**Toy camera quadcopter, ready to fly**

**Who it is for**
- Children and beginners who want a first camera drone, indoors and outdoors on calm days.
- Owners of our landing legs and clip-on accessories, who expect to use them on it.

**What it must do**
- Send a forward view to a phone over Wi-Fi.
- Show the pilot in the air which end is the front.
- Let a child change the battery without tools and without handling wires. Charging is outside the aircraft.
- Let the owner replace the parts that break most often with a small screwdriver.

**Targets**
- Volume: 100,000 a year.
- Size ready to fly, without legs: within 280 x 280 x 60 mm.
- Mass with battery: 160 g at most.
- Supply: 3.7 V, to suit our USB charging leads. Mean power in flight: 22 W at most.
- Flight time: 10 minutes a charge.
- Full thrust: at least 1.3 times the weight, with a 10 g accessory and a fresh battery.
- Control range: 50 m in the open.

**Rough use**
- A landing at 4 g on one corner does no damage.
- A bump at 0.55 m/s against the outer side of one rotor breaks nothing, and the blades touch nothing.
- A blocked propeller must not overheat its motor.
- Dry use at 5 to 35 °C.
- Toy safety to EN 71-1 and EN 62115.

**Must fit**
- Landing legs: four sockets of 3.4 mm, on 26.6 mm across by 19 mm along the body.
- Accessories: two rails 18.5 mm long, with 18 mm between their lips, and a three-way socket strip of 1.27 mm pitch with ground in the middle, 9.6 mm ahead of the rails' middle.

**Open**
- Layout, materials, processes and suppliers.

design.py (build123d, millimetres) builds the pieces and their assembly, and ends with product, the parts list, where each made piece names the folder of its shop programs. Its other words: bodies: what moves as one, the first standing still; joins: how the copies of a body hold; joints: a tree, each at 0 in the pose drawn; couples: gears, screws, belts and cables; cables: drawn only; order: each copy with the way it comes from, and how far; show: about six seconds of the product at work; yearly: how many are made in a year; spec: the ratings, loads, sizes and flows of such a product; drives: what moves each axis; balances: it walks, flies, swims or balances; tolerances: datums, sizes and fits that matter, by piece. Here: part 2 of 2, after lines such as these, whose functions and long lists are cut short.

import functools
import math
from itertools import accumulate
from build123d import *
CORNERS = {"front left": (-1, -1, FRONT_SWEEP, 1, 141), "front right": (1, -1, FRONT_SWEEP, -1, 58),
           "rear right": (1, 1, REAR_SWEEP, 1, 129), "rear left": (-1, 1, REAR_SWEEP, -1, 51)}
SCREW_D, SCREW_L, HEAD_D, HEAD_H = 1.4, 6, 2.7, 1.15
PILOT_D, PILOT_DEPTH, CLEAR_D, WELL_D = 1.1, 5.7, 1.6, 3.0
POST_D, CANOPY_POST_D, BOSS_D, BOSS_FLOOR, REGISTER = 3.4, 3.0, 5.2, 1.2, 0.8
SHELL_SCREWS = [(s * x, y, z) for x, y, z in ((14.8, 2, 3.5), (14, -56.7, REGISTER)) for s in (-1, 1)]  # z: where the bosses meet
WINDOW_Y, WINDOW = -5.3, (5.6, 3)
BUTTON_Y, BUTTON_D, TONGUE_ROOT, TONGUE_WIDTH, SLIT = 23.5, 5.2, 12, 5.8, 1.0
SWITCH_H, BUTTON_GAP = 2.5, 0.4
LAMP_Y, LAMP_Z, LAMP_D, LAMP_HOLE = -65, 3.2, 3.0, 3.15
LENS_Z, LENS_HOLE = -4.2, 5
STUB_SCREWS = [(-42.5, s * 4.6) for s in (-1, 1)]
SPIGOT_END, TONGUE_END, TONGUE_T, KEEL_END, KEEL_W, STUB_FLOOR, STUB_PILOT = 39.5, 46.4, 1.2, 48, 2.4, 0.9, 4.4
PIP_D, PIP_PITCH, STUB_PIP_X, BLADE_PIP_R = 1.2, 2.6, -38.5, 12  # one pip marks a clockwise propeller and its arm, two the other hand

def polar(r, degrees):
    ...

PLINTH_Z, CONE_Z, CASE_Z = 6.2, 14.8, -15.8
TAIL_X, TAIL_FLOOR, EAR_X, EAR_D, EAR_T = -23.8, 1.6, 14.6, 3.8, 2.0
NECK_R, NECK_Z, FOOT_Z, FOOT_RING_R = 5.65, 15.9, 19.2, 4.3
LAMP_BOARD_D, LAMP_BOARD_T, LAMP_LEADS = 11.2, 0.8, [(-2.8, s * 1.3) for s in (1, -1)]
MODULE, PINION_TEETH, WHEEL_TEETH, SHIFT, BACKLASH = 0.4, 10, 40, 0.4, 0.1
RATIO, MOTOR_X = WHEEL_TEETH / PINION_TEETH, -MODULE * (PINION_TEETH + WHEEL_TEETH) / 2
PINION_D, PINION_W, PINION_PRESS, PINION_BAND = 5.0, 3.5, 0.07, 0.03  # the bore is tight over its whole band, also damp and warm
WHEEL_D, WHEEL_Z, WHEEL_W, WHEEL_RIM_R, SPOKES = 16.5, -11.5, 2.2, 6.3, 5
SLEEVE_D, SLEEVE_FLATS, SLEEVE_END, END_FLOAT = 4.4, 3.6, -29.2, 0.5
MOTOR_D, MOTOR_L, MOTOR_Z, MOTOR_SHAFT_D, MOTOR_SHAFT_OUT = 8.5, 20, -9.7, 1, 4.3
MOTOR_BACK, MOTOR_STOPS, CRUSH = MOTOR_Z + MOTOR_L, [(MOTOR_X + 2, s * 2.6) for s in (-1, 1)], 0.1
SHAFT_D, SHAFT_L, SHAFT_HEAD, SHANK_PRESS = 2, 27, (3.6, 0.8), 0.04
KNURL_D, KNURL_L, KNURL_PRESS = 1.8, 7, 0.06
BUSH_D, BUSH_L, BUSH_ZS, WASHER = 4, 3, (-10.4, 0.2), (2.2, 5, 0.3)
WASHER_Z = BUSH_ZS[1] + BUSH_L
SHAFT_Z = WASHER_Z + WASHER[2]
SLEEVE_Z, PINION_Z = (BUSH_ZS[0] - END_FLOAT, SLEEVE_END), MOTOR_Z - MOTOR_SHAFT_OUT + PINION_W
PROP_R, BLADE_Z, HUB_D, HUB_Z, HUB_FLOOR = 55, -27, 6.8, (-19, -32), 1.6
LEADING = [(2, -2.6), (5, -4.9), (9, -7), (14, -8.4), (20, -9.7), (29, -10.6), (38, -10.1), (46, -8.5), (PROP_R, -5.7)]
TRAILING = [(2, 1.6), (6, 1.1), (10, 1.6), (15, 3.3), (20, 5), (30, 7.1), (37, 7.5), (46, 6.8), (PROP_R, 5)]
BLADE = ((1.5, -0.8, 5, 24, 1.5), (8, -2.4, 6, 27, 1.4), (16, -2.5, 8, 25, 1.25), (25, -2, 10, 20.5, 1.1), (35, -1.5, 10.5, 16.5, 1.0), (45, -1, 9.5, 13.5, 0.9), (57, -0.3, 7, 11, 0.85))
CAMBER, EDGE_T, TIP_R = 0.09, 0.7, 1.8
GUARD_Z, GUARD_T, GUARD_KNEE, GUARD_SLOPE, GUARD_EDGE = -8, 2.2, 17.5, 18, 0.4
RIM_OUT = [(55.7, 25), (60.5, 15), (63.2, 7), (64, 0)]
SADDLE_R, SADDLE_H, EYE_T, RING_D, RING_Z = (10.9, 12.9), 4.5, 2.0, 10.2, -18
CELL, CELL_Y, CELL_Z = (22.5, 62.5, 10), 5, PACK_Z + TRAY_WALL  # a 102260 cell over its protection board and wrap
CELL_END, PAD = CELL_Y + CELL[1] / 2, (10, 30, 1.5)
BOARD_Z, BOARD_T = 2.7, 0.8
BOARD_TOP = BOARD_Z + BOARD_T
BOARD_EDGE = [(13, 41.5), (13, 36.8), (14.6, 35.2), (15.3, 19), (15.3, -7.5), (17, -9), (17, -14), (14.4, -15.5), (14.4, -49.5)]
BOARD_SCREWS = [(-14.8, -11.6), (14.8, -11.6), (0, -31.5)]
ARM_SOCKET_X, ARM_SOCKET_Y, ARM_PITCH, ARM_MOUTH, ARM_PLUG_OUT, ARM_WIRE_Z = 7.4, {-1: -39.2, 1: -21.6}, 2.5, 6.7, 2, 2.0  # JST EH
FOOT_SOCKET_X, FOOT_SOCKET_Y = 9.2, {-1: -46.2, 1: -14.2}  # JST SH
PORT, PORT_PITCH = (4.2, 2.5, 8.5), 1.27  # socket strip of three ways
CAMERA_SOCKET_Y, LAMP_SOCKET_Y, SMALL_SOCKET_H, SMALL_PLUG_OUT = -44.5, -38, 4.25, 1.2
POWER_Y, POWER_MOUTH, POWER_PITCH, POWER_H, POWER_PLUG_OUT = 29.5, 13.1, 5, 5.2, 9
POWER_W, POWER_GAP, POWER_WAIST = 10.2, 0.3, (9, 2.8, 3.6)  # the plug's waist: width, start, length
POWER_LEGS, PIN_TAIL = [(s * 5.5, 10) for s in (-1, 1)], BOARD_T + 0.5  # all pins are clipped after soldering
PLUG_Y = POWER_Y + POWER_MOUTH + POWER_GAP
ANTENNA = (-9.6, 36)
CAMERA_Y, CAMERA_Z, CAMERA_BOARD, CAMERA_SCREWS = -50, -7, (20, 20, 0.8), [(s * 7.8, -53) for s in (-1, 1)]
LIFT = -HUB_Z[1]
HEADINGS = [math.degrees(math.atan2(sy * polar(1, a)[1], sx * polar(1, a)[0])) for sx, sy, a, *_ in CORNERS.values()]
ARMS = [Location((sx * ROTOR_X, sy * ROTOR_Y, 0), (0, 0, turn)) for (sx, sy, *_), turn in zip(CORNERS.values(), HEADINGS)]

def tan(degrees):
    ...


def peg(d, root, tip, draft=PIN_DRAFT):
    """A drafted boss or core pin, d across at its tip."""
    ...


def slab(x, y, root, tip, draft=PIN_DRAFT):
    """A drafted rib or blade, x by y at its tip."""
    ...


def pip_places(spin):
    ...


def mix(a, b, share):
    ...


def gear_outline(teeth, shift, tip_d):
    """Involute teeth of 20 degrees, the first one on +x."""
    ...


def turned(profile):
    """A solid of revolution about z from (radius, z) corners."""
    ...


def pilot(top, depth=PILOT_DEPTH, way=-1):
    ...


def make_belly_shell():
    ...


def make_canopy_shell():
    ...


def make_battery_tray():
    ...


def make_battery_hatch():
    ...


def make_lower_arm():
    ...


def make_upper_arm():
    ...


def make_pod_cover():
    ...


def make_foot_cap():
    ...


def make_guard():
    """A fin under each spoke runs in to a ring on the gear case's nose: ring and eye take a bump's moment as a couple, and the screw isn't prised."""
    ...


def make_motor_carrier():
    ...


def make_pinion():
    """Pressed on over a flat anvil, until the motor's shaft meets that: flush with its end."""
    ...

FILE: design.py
def make_main_gear():
    """The shaft's tip, well inside the propeller's hub, bottoms in the bore: that stop sets the end float."""
    top, end = SLEEVE_Z
    mouth, bore, floor = (SHAFT_D - SHANK_PRESS) / 2, (KNURL_D - KNURL_PRESS) / 2, SHAFT_Z - SHAFT_L
    with BuildPart() as gear:
        with BuildSketch(Plane.XY.offset(WHEEL_Z)):
            add(gear_outline(WHEEL_TEETH, -SHIFT, WHEEL_D))
            Circle(WHEEL_RIM_R, mode=Mode.SUBTRACT)
        extrude(amount=-WHEEL_W)
        with BuildSketch(Plane.XY.offset(WHEEL_Z - 0.4)):
            with PolarLocations(WHEEL_RIM_R / 2 + 0.3, SPOKES):
                Rectangle(WHEEL_RIM_R, 1.3)
        extrude(amount=0.8 - WHEEL_W)
        add(turned([(0, top), (SLEEVE_D / 2 - 0.3, top), (SLEEVE_D / 2 + 0.17, WHEEL_Z - 0.4), (SLEEVE_D / 2, end + 0.3), (SLEEVE_D / 2 - 0.3, end), (0, end)]))
        for s in (-1, 1):  # the flats that drive the propeller
            with Locations((0, s * (SLEEVE_FLATS / 2 + 1.05))):
                add(slab(6, 2, end - 0.1, HUB_Z[0] + 0.3, 0.5), mode=Mode.SUBTRACT)
        add(turned([(0, top), (mouth + 0.3, top), (mouth, top - 0.5), (mouth, floor + KNURL_L - 0.4), (bore, floor + KNURL_L - 0.8), (bore, floor), (0, floor)]), mode=Mode.SUBTRACT)
        add(pilot(end, SCREW_L - HUB_FLOOR + 0.5, 1), mode=Mode.SUBTRACT)
    return gear.part


def shaft_profile(stock=0.0):
    r, tip, step, (head_d, head_h) = SHAFT_D / 2 + stock, KNURL_D / 2, KNURL_L - SHAFT_L, SHAFT_HEAD
    return [(0, -SHAFT_L), (tip - 0.2, -SHAFT_L), (tip, -SHAFT_L + 0.4), (tip, step), (r, step + (r - tip) / tan(20)), (r, 0),
            (head_d / 2, 0), (head_d / 2, head_h - 0.25), (head_d / 2 - 0.25, head_h), (0, head_h)]


def make_rotor_shaft():
    """Its tip is stepped down before it is knurled for the main gear: the crests, 1.92 at most, pass the bushes."""
    with BuildPart() as shaft:
        with BuildSketch(Plane.XZ):
            Polygon(*shaft_profile(), align=None)
        revolve(axis=Axis.Z)
    return shaft.part


def chord_line(section, across, lift=0.0):
    """A point of the cambered, pitched chord; across runs from -1 at the leading edge to 1."""
    r, middle, half, pitch, _ = section
    return Vector(r, middle + across * half, BLADE_Z + across * half * tan(pitch) - CAMBER * half * (0.6 - across ** 2) + lift)


def blade_sheet():
    wires = []
    for s in BLADE:
        faces = [[chord_line(s, a, way * (EDGE_T if a else s[4]) / 2) for a in (-1, 0, 1)] for way in (1, -1)]
        wires.append(Wire([Edge.make_three_point_arc(*faces[0]), Edge.make_line(faces[0][2], faces[1][2]),
                           Edge.make_three_point_arc(*faces[1][::-1]), Edge.make_line(faces[1][0], faces[0][0])]))
    return Solid.make_loft(wires)


def propeller(spin):
    """spin: 1 turns clockwise as seen from above in flight, -1 anticlockwise."""
    top, end = HUB_Z
    with BuildPart() as blade:
        with BuildSketch(Plane.XY.offset(end)) as plan:
            with BuildLine():
                Spline(*LEADING)
                Line(LEADING[-1], TRAILING[-1])
                Spline(*TRAILING[::-1])
                Line(TRAILING[0], LEADING[0])
            make_face()
            fillet(plan.vertices().group_by(Axis.X)[-1], TIP_R)
        extrude(amount=top - end + 2)
        add(blade_sheet(), mode=Mode.INTERSECT)
        for along in pip_places(spin):
            x, y, z = chord_line(mix(BLADE[1], BLADE[2], (BLADE_PIP_R + along - BLADE[1][0]) / (BLADE[2][0] - BLADE[1][0])), 0)
            with Locations((x, y)):
                add(peg(PIP_D - 0.2, z - 0.2, z - 1.1, 15))
    with BuildPart() as prop:
        r = HUB_D / 2
        with BuildSketch(Plane.XZ) as hub:
            Polygon((0, end), (r - 0.5, end), (r, BLADE_Z - 1.5), (r, BLADE_Z + 1.5), (r - 0.1, top), (0, top), align=None)
            fillet(hub.vertices().sort_by_distance((r, end, 0))[0], 0.7)
        revolve(axis=Axis.Z)
        with PolarLocations(0, 2):
            add(blade.part)
        with BuildSketch(Plane.XY.offset(top)):  # socket for the sleeve's flats
            Circle(SLEEVE_D / 2 + 0.14)
            Rectangle(HUB_D, SLEEVE_FLATS + 0.26, mode=Mode.INTERSECT)
        extrude(amount=SLEEVE_Z[1] - top, taper=0.5, mode=Mode.SUBTRACT)
        with BuildSketch(Plane.XY.offset(SLEEVE_Z[1])):  # room for the gate mark on the sleeve's end
            SlotOverall(SLEEVE_D - 0.5, CLEAR_D - 0.3)
        extrude(amount=-0.5, mode=Mode.SUBTRACT)
        add([peg(CLEAR_D, SLEEVE_Z[1] + 1, end, 0), peg(WELL_D, end, SLEEVE_Z[1] - HUB_FLOOR)], mode=Mode.SUBTRACT)
        if spin > 0:
            mirror(about=Plane.XZ, mode=Mode.REPLACE)
    return prop.part


def make_propeller_cw():
    return propeller(1)


def make_propeller_ccw():
    return propeller(-1)


# ================= Boards and pad

def board_outline():
    with BuildSketch() as outline:
        Polygon(*BOARD_EDGE[::-1], *[(-x, y) for x, y in BOARD_EDGE], align=None)
        with Locations(*[(x, y) for x, y, z in SHELL_SCREWS if z > BOARD_Z]):
            Circle(BOSS_D / 2 + 0.5, mode=Mode.SUBTRACT)
        fillet(outline.vertices(), 1)
    return outline.sketch


def make_flight_board():
    with BuildPart() as board:
        with BuildSketch():
            add(board_outline())
            with Locations(*BOARD_SCREWS):
                Circle(CLEAR_D / 2, mode=Mode.SUBTRACT)
            with Locations((0, POWER_Y)):  # pins and legs of the XT30PW socket
                with GridLocations(POWER_PITCH, 0, 2, 1):
                    Circle(0.95, mode=Mode.SUBTRACT)
                with Locations(*POWER_LEGS):
                    Circle(0.5, mode=Mode.SUBTRACT)
            with Locations(*[(sx * ARM_SOCKET_X, ARM_SOCKET_Y[sy]) for sx, sy, *_ in CORNERS.values()]), GridLocations(0, ARM_PITCH, 1, 2):
                Circle(0.5, mode=Mode.SUBTRACT)
            with Locations(ANTENNA, *[(k * PORT_PITCH, WINDOW_Y) for k in (-1, 0, 1)]):
                Circle(0.35, mode=Mode.SUBTRACT)
        extrude(amount=BOARD_T)
    return board.part


def make_lamp_board():
    with BuildPart() as board:
        with BuildSketch():
            Circle(LAMP_BOARD_D / 2)
            with Locations(*LAMP_LEADS):
                Circle(0.35, mode=Mode.SUBTRACT)
        extrude(amount=LAMP_BOARD_T)
    return board.part


def make_battery_pad():
    """Stuck on the cell inside the pack. The lid squeezes it by a third, and it leaves the cell room to swell."""
    with BuildPart() as pad:
        with BuildSketch():
            RectangleRounded(*PAD[:2], 2)
        extrude(amount=PAD[2])
    return pad.part


# ================= Bought parts
BASE = (Align.CENTER, Align.CENTER, Align.MIN)
PLUG_GRIP = 0.03


def make_screw():
    r, head = SCREW_D / 2, HEAD_D / 2
    with BuildPart() as screw:
        add(turned([(0, -SCREW_L), (0.15, -SCREW_L), (r, 1.1 - SCREW_L), (r, 0), (head, 0), (head, 0.6), (head - 0.4, HEAD_H), (0, HEAD_H)]))
        with BuildSketch(Plane.XY.offset(HEAD_H)):
            Rectangle(1.5, 0.35)
            Rectangle(0.35, 1.5)
        extrude(amount=-0.6, mode=Mode.SUBTRACT)
    return screw.part


def make_ring(bore, outside, length):
    with BuildPart() as ring:
        Cylinder(outside / 2, length, align=BASE)
        Cylinder(bore / 2, length, align=BASE, mode=Mode.SUBTRACT)
    return ring.part


def make_motor_can():
    """Can, magnet and brush cap of a coreless 8520 motor."""
    r, bore = MOTOR_D / 2, MOTOR_SHAFT_D / 2 + 0.02
    with BuildPart() as can:
        add(turned([(bore, 0), (r - 0.3, 0), (r, 0.3), (r, MOTOR_L - 0.3), (r - 0.3, MOTOR_L), (0, MOTOR_L), (0, 17.6), (r - 0.4, 17.6), (r - 0.4, 1), (3.1, 1), (3.1, 15.8), (bore, 15.8)]))
    return can.part


def make_motor_rotor():
    """Its shaft and tubular coil."""
    r = MOTOR_SHAFT_D / 2
    with BuildPart() as rotor:
        add(turned([(0, -MOTOR_SHAFT_OUT), (r, -MOTOR_SHAFT_OUT), (r, 15.9), (3.25, 15.9), (3.25, 2), (3.7, 2), (3.7, 17), (1, 17), (1, 17.5), (0, 17.5)]))
    return rotor.part


def make_battery():
    with BuildPart() as cell:
        Box(*CELL, align=BASE)
        fillet(cell.edges(), 1.5)
    return cell.part


def make_camera():
    with BuildPart() as camera:
        Box(*CAMERA_BOARD, align=BASE)
        with Locations((0, 3, CAMERA_BOARD[2])):  # shield over the Wi-Fi radio
            Box(11, 11, 1.8, align=BASE)
        with Locations((0, -CAMERA_BOARD[1] / 2 - 1.5, LENS_Z - CAMERA_Z)):
            Box(7.5, 4, 7.5)
            Cylinder(2.6, 4.8, rotation=(90, 0, 0), align=BASE)
        with Locations(*[(x, y - CAMERA_Y) for x, y in CAMERA_SCREWS]):
            Cylinder(CLEAR_D / 2, 3, mode=Mode.SUBTRACT)
    return camera.part


def make_nose_lamp():
    with BuildPart() as lamp:
        Cylinder(1.9, 1, align=BASE)
        Cylinder(LAMP_D / 2, 5.15, align=BASE)
        fillet(lamp.edges().sort_by(Axis.Z)[-1], 1.45)
        Box(3, 0.5, 4, align=(Align.CENTER, Align.CENTER, Align.MAX))
    return lamp.part


def make_power_switch():
    with BuildPart() as switch:
        Box(4.2, 3.2, 1.7, align=BASE)
        Cylinder(1.1, SWITCH_H, align=BASE)
    return switch.part


def make_arm_plug(grip=PLUG_GRIP):
    with BuildPart() as body:  # JST EH, two ways, with its key
        with Locations((0, ARM_MOUTH - 4.5, ARM_WIRE_Z)):
            Box(6.3 + grip, 4.5 + ARM_PLUG_OUT, 3 + grip, align=(Align.CENTER, Align.MIN, Align.CENTER))
        with Locations((0, ARM_MOUTH - 4.5, ARM_WIRE_Z + 1.5)):
            Box(2, 4.5 + ARM_PLUG_OUT, 0.8, align=(Align.CENTER, Align.MIN, Align.MIN))
    return body.part


def make_arm_socket():
    with BuildPart() as socket:
        with Locations((0, ARM_MOUTH, 0)):
            Box(7.5, 6, 4.2, align=(Align.CENTER, Align.MAX, Align.MIN))
        with GridLocations(ARM_PITCH, 0, 2, 1):
            with Locations((0, 0, -PIN_TAIL)):
                Box(0.6, 0.6, PIN_TAIL + ARM_WIRE_Z + 0.3, align=BASE)
            with Locations((0, 0.5, ARM_WIRE_Z)):
                Box(0.6, 1, 0.6)
        add(make_arm_plug(0), mode=Mode.SUBTRACT)
    return socket.part


def make_accessory_socket():
    """It reaches up into the belly's window. Ground is its middle way, so a plug put in the wrong way round does no harm."""
    with BuildPart() as socket:
        Box(*PORT, align=BASE)
        with GridLocations(PORT_PITCH, 0, 3, 1):
            with Locations((0, 0, -PIN_TAIL)):
                Box(0.4, 0.25, PIN_TAIL, align=BASE)
            with Locations((0, 0, PORT[2] - 4)):
                Box(0.7, 0.7, 4, align=BASE, mode=Mode.SUBTRACT)
    return socket.part


def make_small_plug(ways, grip=PLUG_GRIP):
    with BuildPart() as plug:  # JST SH, with its key
        with Locations((0, 0, 1.2)):
            Box(ways + 0.9 + grip, 1.8 + grip, SMALL_SOCKET_H + SMALL_PLUG_OUT - 1.2, align=BASE)
        with Locations((0, 0.6, 1.2)):
            Box(ways + 1.4, 0.6, SMALL_SOCKET_H + SMALL_PLUG_OUT - 1.2, align=BASE)
    return plug.part


def make_small_socket(ways):
    with BuildPart() as socket:
        Box(ways + 2, 2.9, SMALL_SOCKET_H, align=BASE)
        add(make_small_plug(ways, 0), mode=Mode.SUBTRACT)
    return socket.part


def make_battery_plug(grip=PLUG_GRIP):
    with BuildPart() as plug:  # XT30, one side rounded so that it fits one way only
        with BuildSketch(Plane.XZ.offset(5.5 - POWER_MOUTH)) as nose:
            with Locations((0, POWER_H / 2)):
                Rectangle(8.8 + grip, 3.8 + grip)
            fillet(nose.vertices().group_by(Axis.X)[0], 1.6)
        extrude(amount=-5.5)
        if grip:
            chamfer(plug.faces().sort_by(Axis.Y)[0].edges(), 0.5)
        with Locations((0, POWER_MOUTH, 0)):
            Box(POWER_W, POWER_PLUG_OUT, POWER_H, align=(Align.CENTER, Align.MIN, Align.MIN))
        with Locations(*[(s * (POWER_WAIST[0] / 2 + 1), POWER_MOUTH + POWER_WAIST[1], 0) for s in (-1, 1)]):
            Box(2, POWER_WAIST[2], POWER_H, align=(Align.CENTER, Align.MIN, Align.MIN), mode=Mode.SUBTRACT)
    return plug.part


def make_battery_socket():
    with BuildPart() as socket:
        with Locations((0, POWER_MOUTH, 0)):
            Box(POWER_W, 9, POWER_H, align=(Align.CENTER, Align.MAX, Align.MIN))
        with Locations((0, 0, -PIN_TAIL)):
            with GridLocations(POWER_PITCH, 0, 2, 1):
                Cylinder(0.85, PIN_TAIL + POWER_H / 2 + 0.8, align=BASE)
            with Locations(*POWER_LEGS):
                Cylinder(0.4, PIN_TAIL + 1, align=BASE)
        with Locations(*POWER_LEGS):
            Box(1.8, 2.4, 2, align=BASE)
        with Locations((0, 0, POWER_H / 2)), GridLocations(POWER_PITCH, 0, 2, 1):
            Cylinder(0.7, 4.5, rotation=(-90, 0, 0), align=BASE)
        add(make_battery_plug(0), mode=Mode.SUBTRACT)
    return socket.part


# ================= Places
UP, FLIP = Pos(0, 0, LIFT), Rot(180, 0, 0)
PODS = [UP * arm for arm in ARMS]
BLADE_TURNS = [corner[4] - heading for corner, heading in zip(CORNERS.values(), HEADINGS)]
ROTORS = [at * Rot(0, 0, turn) for at, turn in zip(PODS, BLADE_TURNS)]
MOTORS = [at * Pos(MOTOR_X, 0, 0) * Rot(0, 0, 180 / PINION_TEETH - turn * RATIO) for at, turn in zip(PODS, BLADE_TURNS)]
ARM_SOCKETS = [UP * Location((sx * ARM_SOCKET_X, ARM_SOCKET_Y[sy], BOARD_TOP), (0, 0, -90 * sx)) for sx, sy, *_ in CORNERS.values()]


def on_board(y, x=0):
    return UP * Pos(x, y, BOARD_TOP)


LAMP_SOCKETS = [on_board(LAMP_SOCKET_Y), *(on_board(FOOT_SOCKET_Y[sy], sx * FOOT_SOCKET_X) for sx, sy, *_ in CORNERS.values())]


if __name__ == "__main__":
    lower_arm, upper_arm, pod_cover, foot_cap, guard = make_lower_arm(), make_upper_arm(), make_pod_cover(), make_foot_cap(), make_guard()
    carrier, pinion, main_gear, shaft = make_motor_carrier(), make_pinion(), make_main_gear(), make_rotor_shaft()
    prop_cw, prop_ccw, lamp_board, screw = make_propeller_cw(), make_propeller_ccw(), make_lamp_board(), make_screw()
    can, rotor, bush, washer = make_motor_can(), make_motor_rotor(), make_ring(SHAFT_D + 0.04, BUSH_D, BUSH_L), make_ring(*WASHER)
    arm_socket, arm_plug, lamp_socket, lamp_plug = make_arm_socket(), make_arm_plug(), make_small_socket(2), make_small_plug(2)
    assembly = Compound(children=[
        UP * make_canopy_shell(),  # Canopy shell-1
        UP * make_belly_shell(),  # Belly shell-1
        UP * make_battery_hatch(),  # Battery hatch-1
        UP * make_battery_tray(),  # Battery tray-1
        *[at * lower_arm for at in PODS],  # Lower arm
        *[at * upper_arm for at in PODS],  # Upper arm
        *[at * pod_cover for at in PODS],  # Pod cover
        *[at * foot_cap for at in PODS],  # Foot cap
        *[at * guard for at in PODS],  # Propeller guard
        *[at * carrier for at in PODS],  # Motor carrier
        *[at * Pos(0, 0, z) * bush for at in PODS for z in BUSH_ZS],  # Bush
        *[at * Pos(0, 0, WASHER_Z) * washer for at in PODS],  # Thrust washer
        *[at * Pos(0, 0, SHAFT_Z) * shaft for at in ROTORS],  # Rotor shaft
        *[at * main_gear for at in ROTORS],  # Main gear
        *[at * prop_cw for at in ROTORS[::2]],  # Propeller CW
        *[at * prop_ccw for at in ROTORS[1::2]],  # Propeller CCW
        *[at * Pos(MOTOR_X, 0, MOTOR_Z) * can for at in PODS[::2]],  # Motor can CCW
        *[at * Pos(MOTOR_X, 0, MOTOR_Z) * can for at in PODS[1::2]],  # Motor can CW
        *[at * Pos(0, 0, MOTOR_Z) * rotor for at in MOTORS[::2]],  # Motor armature CCW
        *[at * Pos(0, 0, MOTOR_Z) * rotor for at in MOTORS[1::2]],  # Motor armature CW
        *[at * Pos(0, 0, PINION_Z) * pinion for at in MOTORS],  # Pinion
        *[at * Pos(0, 0, NECK_Z) * lamp_board for at in PODS[:2]],  # Green lamp board
        *[at * Pos(0, 0, NECK_Z) * lamp_board for at in PODS[2:]],  # Red lamp board
        UP * Pos(0, 0, BOARD_Z) * make_flight_board(),  # Flight board-1
        UP * Pos(0, CELL_Y, CELL_Z + CELL[2]) * make_battery_pad(),  # Battery pad-1
        UP * Pos(0, CELL_Y, CELL_Z) * make_battery(),  # Battery-1
        UP * Pos(0, CAMERA_Y, CAMERA_Z) * make_camera(),  # Camera-1
        UP * Pos(0, LAMP_Y, LAMP_Z) * Rot(90, 0, 0) * make_nose_lamp(),  # Nose lamp-1
        on_board(BUTTON_Y) * make_power_switch(),  # Power switch-1
        *[at * arm_socket for at in ARM_SOCKETS],  # Arm socket
        *[at * arm_plug for at in ARM_SOCKETS],  # Arm plug
        on_board(WINDOW_Y) * make_accessory_socket(),  # Accessory socket-1
        on_board(CAMERA_SOCKET_Y) * make_small_socket(3),  # Camera socket-1
        on_board(CAMERA_SOCKET_Y) * make_small_plug(3),  # Camera plug-1
        *[at * lamp_socket for at in LAMP_SOCKETS],  # Lamp socket
        *[at * lamp_plug for at in LAMP_SOCKETS],  # Lamp plug
        on_board(POWER_Y) * make_battery_socket(),  # Battery socket-1
        on_board(POWER_Y + POWER_GAP) * make_battery_plug(),  # Battery plug-1
        *[UP * Pos(x, y, z + BOSS_FLOOR) * screw for x, y, z in SHELL_SCREWS],  # Shell screw
        *[at * Pos(x, y, TONGUE_T + STUB_FLOOR) * screw for at in PODS for x, y in STUB_SCREWS],  # Arm screw
        *[at * Pos(x, 0, PLINTH_Z + z) * screw for at in PODS for x, z in ((TAIL_X, TAIL_FLOOR), (EAR_X, EAR_T))],  # Pod screw
        *[at * Pos(EAR_X, 0, GUARD_Z - EYE_T) * FLIP * screw for at in PODS],  # Guard screw
        *[at * Pos(0, 0, SLEEVE_Z[1] - HUB_FLOOR) * FLIP * screw for at in ROTORS],  # Hub screw
        *[UP * Pos(x, y, BOARD_TOP) * screw for x, y in BOARD_SCREWS],  # Board screw
        *[UP * Pos(x, y, CAMERA_Z + CAMERA_BOARD[2]) * screw for x, y in CAMERA_SCREWS],  # Camera screw
    ])


# ================= Wiring
def wire(d, colour, points, first=None, last=None):
    """A lead through the points, which leaves and arrives along first and last."""
    points = [Vector(p) for p in points]
    ways = [((b - a).normalized() if b != a else Vector()) + ((c - b).normalized() if b != c else Vector()) for a, b, c in zip(points[:1] + points, points, points[1:] + points[-1:])]
    ways[0], ways[-1] = Vector(first or ways[0]), Vector(last or ways[-1])
    return {"d": d, "finish": colour + " plastic", "through": [["frame", [round(v, 2) for v in p], [round(v, 3) for v in w.normalized()]] for p, w in zip(points, ways)]}


def arm_wires(k):
    """The motor's two leads (26 AWG) and the lamp's two (30 AWG), from the pod through the arm, each pair to a plug of its own."""
    sx, sy, _, spin, _ = list(CORNERS.values())[k]
    leads = []
    for pin, colour in enumerate((*(("red", "blue") if spin < 0 else ("white", "black")), "yellow", "green")):
        s, lamp = 1 - 2 * (pin % 2), pin // 2
        if lamp:
            way = [(*LAMP_LEADS[pin % 2], NECK_Z), (-3, s * 1.8, 12.5), (-5, s * 4, 8.5), (-10, s * 5.2, 6.8), (-14.5, s * 3.3, 5.6), (-17.8, s * 2.8, 2.2), (-23.8, s * 3.2, 0)]
        else:
            way = [(-11.2, s * 0.6, MOTOR_BACK), (-13.8, s * 0.6, MOTOR_BACK + 0.8), (-16.4, s * 0.7, 8.6), (-17.2, s * 1.1, 3.5), (-19.5, s * 2.1, -0.6), (-23.8, s * 2.7, -1.8)]
        high, out = 1.1 * lamp, 0.5 * s
        way += [(-reach, out, high - 2) for reach in (33, 42, 47.5)]
        run = [] if sy < 0 else [(16.9 + out, 26, high - 1.8), (16.8 + out, 17, high - 1.8), (18 + out, 2, high - 1.8)]
        if lamp:
            x, y = FOOT_SOCKET_X - sx * out, FOOT_SOCKET_Y[sy]
            run += [(19.6, -28.5 + out, 1.5), (17, -29.5 + out, 7), (12.5 + out, -34, 9.6)] if sy < 0 else [(18.6 + out, -5, 2), (17.6 + out, -8.5, 7), (14, -10 + out, 9.8)]
            run += [(x + 0.3, y + 2.2, PLUG_TOP + 1.8), (x, y, PLUG_TOP)]
        else:
            x, y = ARM_SOCKET_X + ARM_MOUTH + ARM_PLUG_OUT, ARM_SOCKET_Y[sy] - sx * s * ARM_PITCH / 2
            run += [(19.2 + out, -29, -1.6), (18.3 + out, -32.5, 0.8)] if sy < 0 else [(18.9 + out, -8, -1.3), (19.2 + out, -13.5, 1)]
            run += [(x + 2.9, y + 2.9, 4.4 + out), (x, y, BOARD_TOP + ARM_WIRE_Z)]
        points = [(PODS[k] * Pos(p)).position for p in way] + [(sx * x, y, z + LIFT) for x, y, z in run]
        leads.append(wire(0.6, colour, points, (0, 0, -1), (0, 0, -1)) if lamp else wire(0.9, colour, points, last=(-sx, 0, 0)))
    return leads


def lifted(*points):
    return [(x, y, z + LIFT) for x, y, z in points]


PLUG_TOP = BOARD_TOP + SMALL_SOCKET_H + SMALL_PLUG_OUT
POWER_END, POWER_Z = PLUG_Y + POWER_PLUG_OUT, BOARD_TOP + POWER_H / 2
BATTERY_LEADS = [wire(1.6, colour, lifted((x, CELL_END, -4.5), (x, POWER_END, -4.8), (x, POWER_END + 5.6, 0.6), (x, POWER_END, POWER_Z)), (0, 1, 0), (0, -1, 0))
                 for x, colour in ((-POWER_PITCH / 2, "red"), (POWER_PITCH / 2, "black"))]
CAMERA_LEADS = [wire(0.5, colour, lifted((x, -54, CAMERA_Z + CAMERA_BOARD[2]), (x, -53, 1), (x, -50, 7.5), (x, CAMERA_SOCKET_Y - 1.7, PLUG_TOP + 1.7), (x, CAMERA_SOCKET_Y, PLUG_TOP)), (0, 0, 1), (0, 0, -1))
                for x, colour in ((-1, "red"), (0, "black"), (1, "yellow"))]
# The nose lamp's leads have a loop, so that the belly lifts far enough to pull their plug.
LAMP_WIRES = [wire(0.5, colour, lifted((s * 1.25, LAMP_Y + 4, LAMP_Z), (s * 2.5, -55, 5.5), (s * 3.4, -46, 9.6), (s * 5, -33, 10.2), (s * 5.4, -25, 10.2), (s * 3, -22.4, 10.4), (s * 0.7, -25, 10.6),
                                       (s * 0.5, -33, 10.9), (s * 0.5, LAMP_SOCKET_Y + 1.9, PLUG_TOP + 1.8), (s * 0.5, LAMP_SOCKET_Y, PLUG_TOP)), (0, 1, 0), (0, 0, -1))
              for s, colour in ((-1, "black"), (1, "red"))]
ANTENNA_WIRE = wire(0.6, "white", lifted((*ANTENNA, BOARD_TOP), (ANTENNA[0], ANTENNA[1] - 3, 8.8), (ANTENNA[0] + 1, 22, 9.6), (ANTENNA[0] + 3, 10, 9.6)), (0, 0, 1))


# ================= Product
def copies(name, *numbers):
    return [f"{name}-{n}" for n in numbers]


def handed(name, k, opposite=False):
    return f"{name} {('CW', 'CCW')[(k + opposite) % 2]}-{k // 2 + 1}"


def lamp_of(k):
    return f"{('Green', 'Red')[k // 2]} lamp board-{k % 2 + 1}"


def put(names, way=None, travel=12):
    return {"put": names if isinstance(names, list) else [names], **({"from": way, "travel": travel} if way else {})}


def moulded(folder, material="ABS", finish="#f6f4ec plastic"):
    return {"folder": folder, "material": material, "finish": finish}


def bought(name, finish, grams, material="PA6"):
    return {"bought": name, "finish": finish, "material": material, "grams": grams}


ABOVE, BELOW, BEHIND = [0, 0, 1], [0, 0, -1], [0, 1, 0]
EACH = [(k, k + 1, name) for k, name in enumerate(CORNERS)]
ON_BOARD = ["Power switch-1", "Accessory socket-1", "Camera socket-1", "Battery socket-1", *copies("Arm socket", 1, 2, 3, 4), *copies("Lamp socket", 1, 2, 3, 4, 5)]
# Motor: 12,400 rpm a volt, 0.77 mN m an ampere, 0.47 ohm, 0.26 A unloaded; the gears pass 90%.
# A rotor hovers with 0.34 N at 6,200 rpm, 1.6 A and 2.8 V, and the motor then loses 1.8 W.
# With 3.7 V at the motor it lifts 0.54 N with 2.5 A: 1.6 times its share of the weight, and 1.25 times on a half-spent cell.
# Motor and gearing reach the top speed only without a load.
TOP_RPM, FULL_THROTTLE_RPM, HOVER_TORQUE, PEAK_TORQUE = 11000, 7900, 0.0038, 0.0061


def arm_steps(k, n, name):
    return [
        {"group": f"motor {n}", "steps": [put([handed("Motor can", k, True), handed("Motor armature", k, True)]), put(f"Pinion-{n}", BELOW, 6)]},
        {"group": f"drive {n}", "steps": [put(f"Motor carrier-{n}"), put(f"Bush-{2 * n - 1}", BELOW, 5), put(f"Bush-{2 * n}", ABOVE, 5), put(f"@motor {n}", ABOVE, 20),
                                          put(f"Thrust washer-{n}", ABOVE, 9), put(f"Rotor shaft-{n}", ABOVE, 36), put(f"Main gear-{n}", BELOW, 15)]},
        # The lamp's small plug drops through the cover's neck and the open pod of the lower arm
        {"group": f"foot {n}", "steps": [put(f"Lower arm-{n}"), put(f"Pod cover-{n}", ABOVE), put(lamp_of(k), ABOVE, 5), put(f"Foot cap-{n}", ABOVE, 6)]},
        # Both pairs of leads are laid in the open upper arm, their plugs beyond its end, before the foot closes it
        {"group": f"arm {n}", "steps": [put(f"Upper arm-{n}"), put(f"@drive {n}", ABOVE, 35), put(f"@foot {n}", ABOVE, 20),
                                        put(copies("Pod screw", 2 * n - 1, 2 * n), ABOVE, 15), put(f"Propeller guard-{n}", BELOW, 22), put(f"Guard screw-{n}", BELOW, 20)]}]


product = {
    "name": "QY66 toy camera quadcopter",
    "yearly": 100000,
    "pieces": {
        "Canopy shell": moulded("canopy_shell"),
        "Belly shell": moulded("belly_shell"),
        "Battery hatch": moulded("battery_hatch"),
        "Battery tray": moulded("battery_tray"),
        "Lower arm": moulded("lower_arm"),
        "Upper arm": moulded("upper_arm"),
        "Pod cover": moulded("pod_cover"),
        "Foot cap": moulded("foot_cap", "PC", "translucent white plastic"),
        "Propeller guard": moulded("propeller_guard", "ABS", "#f0f0ee plastic"),
        "Propeller CW": moulded("propeller_cw", "PP", "#ececec plastic"),
        "Propeller CCW": moulded("propeller_ccw", "PP", "#ececec plastic"),
        "Motor carrier": moulded("motor_carrier", "PA6-GF30"),
        "Main gear": moulded("main_gear", "acetal (POM)", "white plastic"),
        "Pinion": moulded("pinion", "PA6", "#e8e2cc plastic"),
        "Rotor shaft": {"folder": "rotor_shaft", "material": "bolt steel 23MnB4", "finish": "nickel"},
        "Flight board": {"folder": "flight_board", "material": "FR4", "finish": "black plastic"},
        "Green lamp board": {"folder": "green_lamp_board", "material": "FR4", "finish": "white plastic"},
        "Red lamp board": {"folder": "red_lamp_board", "material": "FR4", "finish": "white plastic"},
        "Battery pad": {"folder": "battery_pad", "material": "foam", "finish": "black foam"},
        **{f"Motor {part} {hand}": bought(f"coreless brushed motor 8520 {hand} 3.7 V 7 W", finish, grams, "steel")
           for hand in ("CW", "CCW") for part, finish, grams in (("can", "nickel", 4.1), ("armature", "copper", 0.9))},
        "Bush": bought("oiled sintered bronze bush 2 x 4 x 3", "bronze", 0.19, "sintered bronze"),
        "Thrust washer": {"bought": "ISO7089 M2"},
        # The cell has two leads: its thermistor works on its own protection board. The pack is charged outside the aircraft, through its plug.
        # It is a flight cell: its board trips on a short, from 30 A, and not when all four motors start.
        "Battery": bought("LiPo battery 102260 3.7 V 1.2 Ah 20C with protection board 15 A and thermistor", "silver plastic", 26, "lithium polymer"),
        "Camera": bought("Wi-Fi camera module 720p 3.7 V 0.9 W", "black plastic", 3, "FR4"),
        "Nose lamp": {"bought": "LED 3", "finish": "yellow plastic"},
        "Power switch": bought("tactile switch PTS810SJK 2.6 N", "dark grey plastic", 0.06),
        "Arm socket": bought("socket JST S2B-EH 3 A", "#e9e2c8 plastic", 0.2),
        "Arm plug": bought("plug JST EHR-2 3 A", "white plastic", 0.18),
        "Accessory socket": bought("socket strip 1 x 3, pitch 1.27, 8.5 high, 1 A", "#8d8874 plastic", 0.15),
        "Camera socket": bought("socket JST BM03B-SRSS-TB 1 A", "#8d8874 plastic", 0.08),
        "Camera plug": bought("plug JST SHR-03V-S 1 A", "white plastic", 0.04),
        "Lamp socket": bought("socket JST BM02B-SRSS-TB 1 A", "#8d8874 plastic", 0.06),
        "Lamp plug": bought("plug JST SHR-02V-S 1 A", "white plastic", 0.03),
        "Battery socket": bought("socket XT30PW-M 15 A", "yellow plastic", 1.1),
        "Battery plug": bought("plug XT30U-F 15 A", "yellow plastic", 1.0),
        **{f"{use} screw": {"bought": f"TAPPING {SCREW_D}x{SCREW_L}"} for use in ("Shell", "Arm", "Pod", "Guard", "Hub", "Board", "Camera")},
    },
    "tolerances": {"Pinion": {"features": [{"at": [0, 0, -PINION_W / 2], "size": [-PINION_BAND, PINION_BAND]}]}},
    "bodies": {
        "frame": ["Canopy shell-1", "Belly shell-1"],
        **{f"{name} rotor": [f"Rotor shaft-{n}", f"Main gear-{n}", handed("Propeller", k), f"Hub screw-{n}"] for k, n, name in EACH},
        **{f"{name} armature": [handed("Motor armature", k, True), f"Pinion-{n}"] for k, n, name in EACH},
    },

    "joins": [
        ["Battery tray-1", "Canopy shell-1", "snap"], ["Battery hatch-1", "Battery tray-1", "glue"],
        ["Nose lamp-1", "Belly shell-1", "glue"], ["Battery pad-1", "Battery-1", "glue"],
        *[[part, "Flight board-1", "solder"] for part in ON_BOARD],
        *[[f"{use} plug-{n}", f"{use} socket-{n}", "press"] for use, count in (("Camera", 1), ("Lamp", 5), ("Battery", 1)) for n in range(1, count + 1)],
        *[join for k, n, name in EACH for join in (
            [f"Arm plug-{n}", f"Arm socket-{n}", "press"], [f"Foot cap-{n}", f"Pod cover-{n}", "glue"],
            [f"Bush-{2 * n - 1}", f"Motor carrier-{n}", "press"], [f"Bush-{2 * n}", f"Motor carrier-{n}", "press"],
            [handed("Motor can", k, True), f"Motor carrier-{n}", "press"], [f"Pinion-{n}", handed("Motor armature", k, True), "press"],
            [f"Main gear-{n}", f"Rotor shaft-{n}", "press"])],
    ],
    # The power button is a tongue of the belly shell that bends onto the switch: it has no joint here
    "joints": [
        *[{"name": f"{name} rotor", "type": "hinge", "on": "frame", "moves": f"{name} rotor", "at": list(ROTORS[k].position), "axis": [0, 0, CORNERS[name][3]]} for k, n, name in EACH],
        *[{"name": f"{name} motor", "type": "hinge", "on": "frame", "moves": f"{name} armature", "at": list(MOTORS[k].position), "axis": [0, 0, CORNERS[name][3]]} for k, n, name in EACH],
    ],
    "couples": [{"follows": f"{name} motor", "drive": f"{name} rotor", "ratio": -RATIO, "between": [f"Pinion-{n}", f"Main gear-{n}"]} for k, n, name in EACH],
    "drives": [{"joint": f"{name} rotor", "by": [handed("Motor can", k, True), handed("Motor armature", k, True)], "rated": HOVER_TORQUE, "peak": PEAK_TORQUE, "speed": TOP_RPM * 6, "brake": False}
               for k, n, name in EACH],
    "balances": True,
    # Rails: VBAT, 3.7 V and 10.5 A at most, from the cell through the battery leads and the XT30 plug, which mates as the pack slides home.
    #   VSW, 3.7 V and 0.4 A, from VBAT through the latch that the power switch sets: camera, lamps, accessory socket.
    #   3V0, 3.0 V and 40 mA, from VSW through the regulator: controller, gyro and accelerometer, receiver.
    # Motors: 2.5 A each at full throttle from VBAT, through a 3 A plug, a MOSFET and a 20 milliohm shunt of its own. The gates are pulled low when the board is off.
    #   A blocked rotor draws 6.4 A at full throttle, and the limit follows the throttle: the controller reads each shunt,
    #   and stops all motors after 0.2 s above 3.5 A times the square of that motor's duty, 0.4 A at least.
    #   It keeps the duty of every running motor at 40% or more, so that a blocked one passes the limit.
    # Lamps: 10 mA each from VSW, each on a two-way plug of its own. One MOSFET blinks them all.
    #   A foot lamp's yellow lead is its plus, on way 1 (VSW); the green one goes to the MOSFET on way 2.
    # Camera: VSW, ground and trigger on the three-way plug. The receiver's antenna is a 31 mm wire with a free end. There are no brakes, encoders or stop button.
    "cables": [*(lead for k in range(4) for lead in arm_wires(k)), *BATTERY_LEADS, *CAMERA_LEADS, *LAMP_WIRES, ANTENNA_WIRE],
    # Each plug is on its leads before these are laid; the nose lamp's plug goes in with the belly held just above the board
    "order": [
        *[step for corner in EACH for step in arm_steps(*corner)],
        {"group": "board", "steps": [put("Flight board-1"), put(ON_BOARD, ABOVE, 8)]},
        {"group": "pack", "steps": [put("Battery tray-1"), put("Battery-1", ABOVE, 16), put("Battery pad-1", ABOVE, 5), put("Battery plug-1", ABOVE, 8), put("Battery hatch-1", ABOVE, 14)]},
        {"group": "belly", "steps": [put("Belly shell-1"), {"put": ["Nose lamp-1"], "path": [[0, 7, 0], [0, 0, -12]]}]},
        put("Canopy shell-1"), put("Camera-1", ABOVE, 15), put(copies("Camera screw", 1, 2), ABOVE, 18),
        put("@board", ABOVE), put(copies("Board screw", 1, 2, 3), ABOVE, 15),
        *[put(f"@arm {n}", ABOVE, 35) for k, n, name in EACH],
        *[put(f"Arm plug-{n}", [CORNERS[name][0], 0, 0], 6) for k, n, name in EACH],
        put(["Camera plug-1", *copies("Lamp plug", 1, 2, 3, 4, 5)], ABOVE, 6),
        put("@belly", ABOVE, 25), put([*copies("Shell screw", 1, 2, 3, 4), *copies("Arm screw", *range(1, 9))], ABOVE, 22),
        put([handed("Propeller", k) for k in range(4)], BELOW, 13), put(copies("Hub screw", 1, 2, 3, 4), BELOW, 10),
        put("@pack", BEHIND, 78),
    ],
    "show": [{"move": {f"{name} rotor": turns[k] * 360 for k, n, name in EACH}, "seconds": 1.5, "steady": True, "light": True}
             for turns in ((1, 1, 1, 1), (5, 5, 5, 5), (8, 8, 10, 10), (13, 11, 15, 13))],
    "spec": {"size": [245, 245, None], "grams": 140, "volts": 3.7, "watts": 22, "run_hours": 0.17, "use": "toy", "rpm": FULL_THROTTLE_RPM,
             # Full thrust on a rotor, a landing at 4 g on one foot, and a bump at 0.55 m/s against the middle of one guard.
             "loads": [{"on": "Main gear-1", "newtons": 0.6, "way": BELOW, "at": list((PODS[0] * Pos(0, 0, SLEEVE_Z[1])).position)},
                       {"on": "Foot cap-1", "newtons": 5.5, "way": BELOW, "at": list((PODS[0] * Pos(0, 0, FOOT_Z)).position)},
                       {"on": "Propeller guard-1", "newtons": 8, "way": [*polar(-1, HEADINGS[0]), 0], "at": list((PODS[0] * Pos(RIM_OUT[-1][0], 0, -22.5)).position)}]},
}
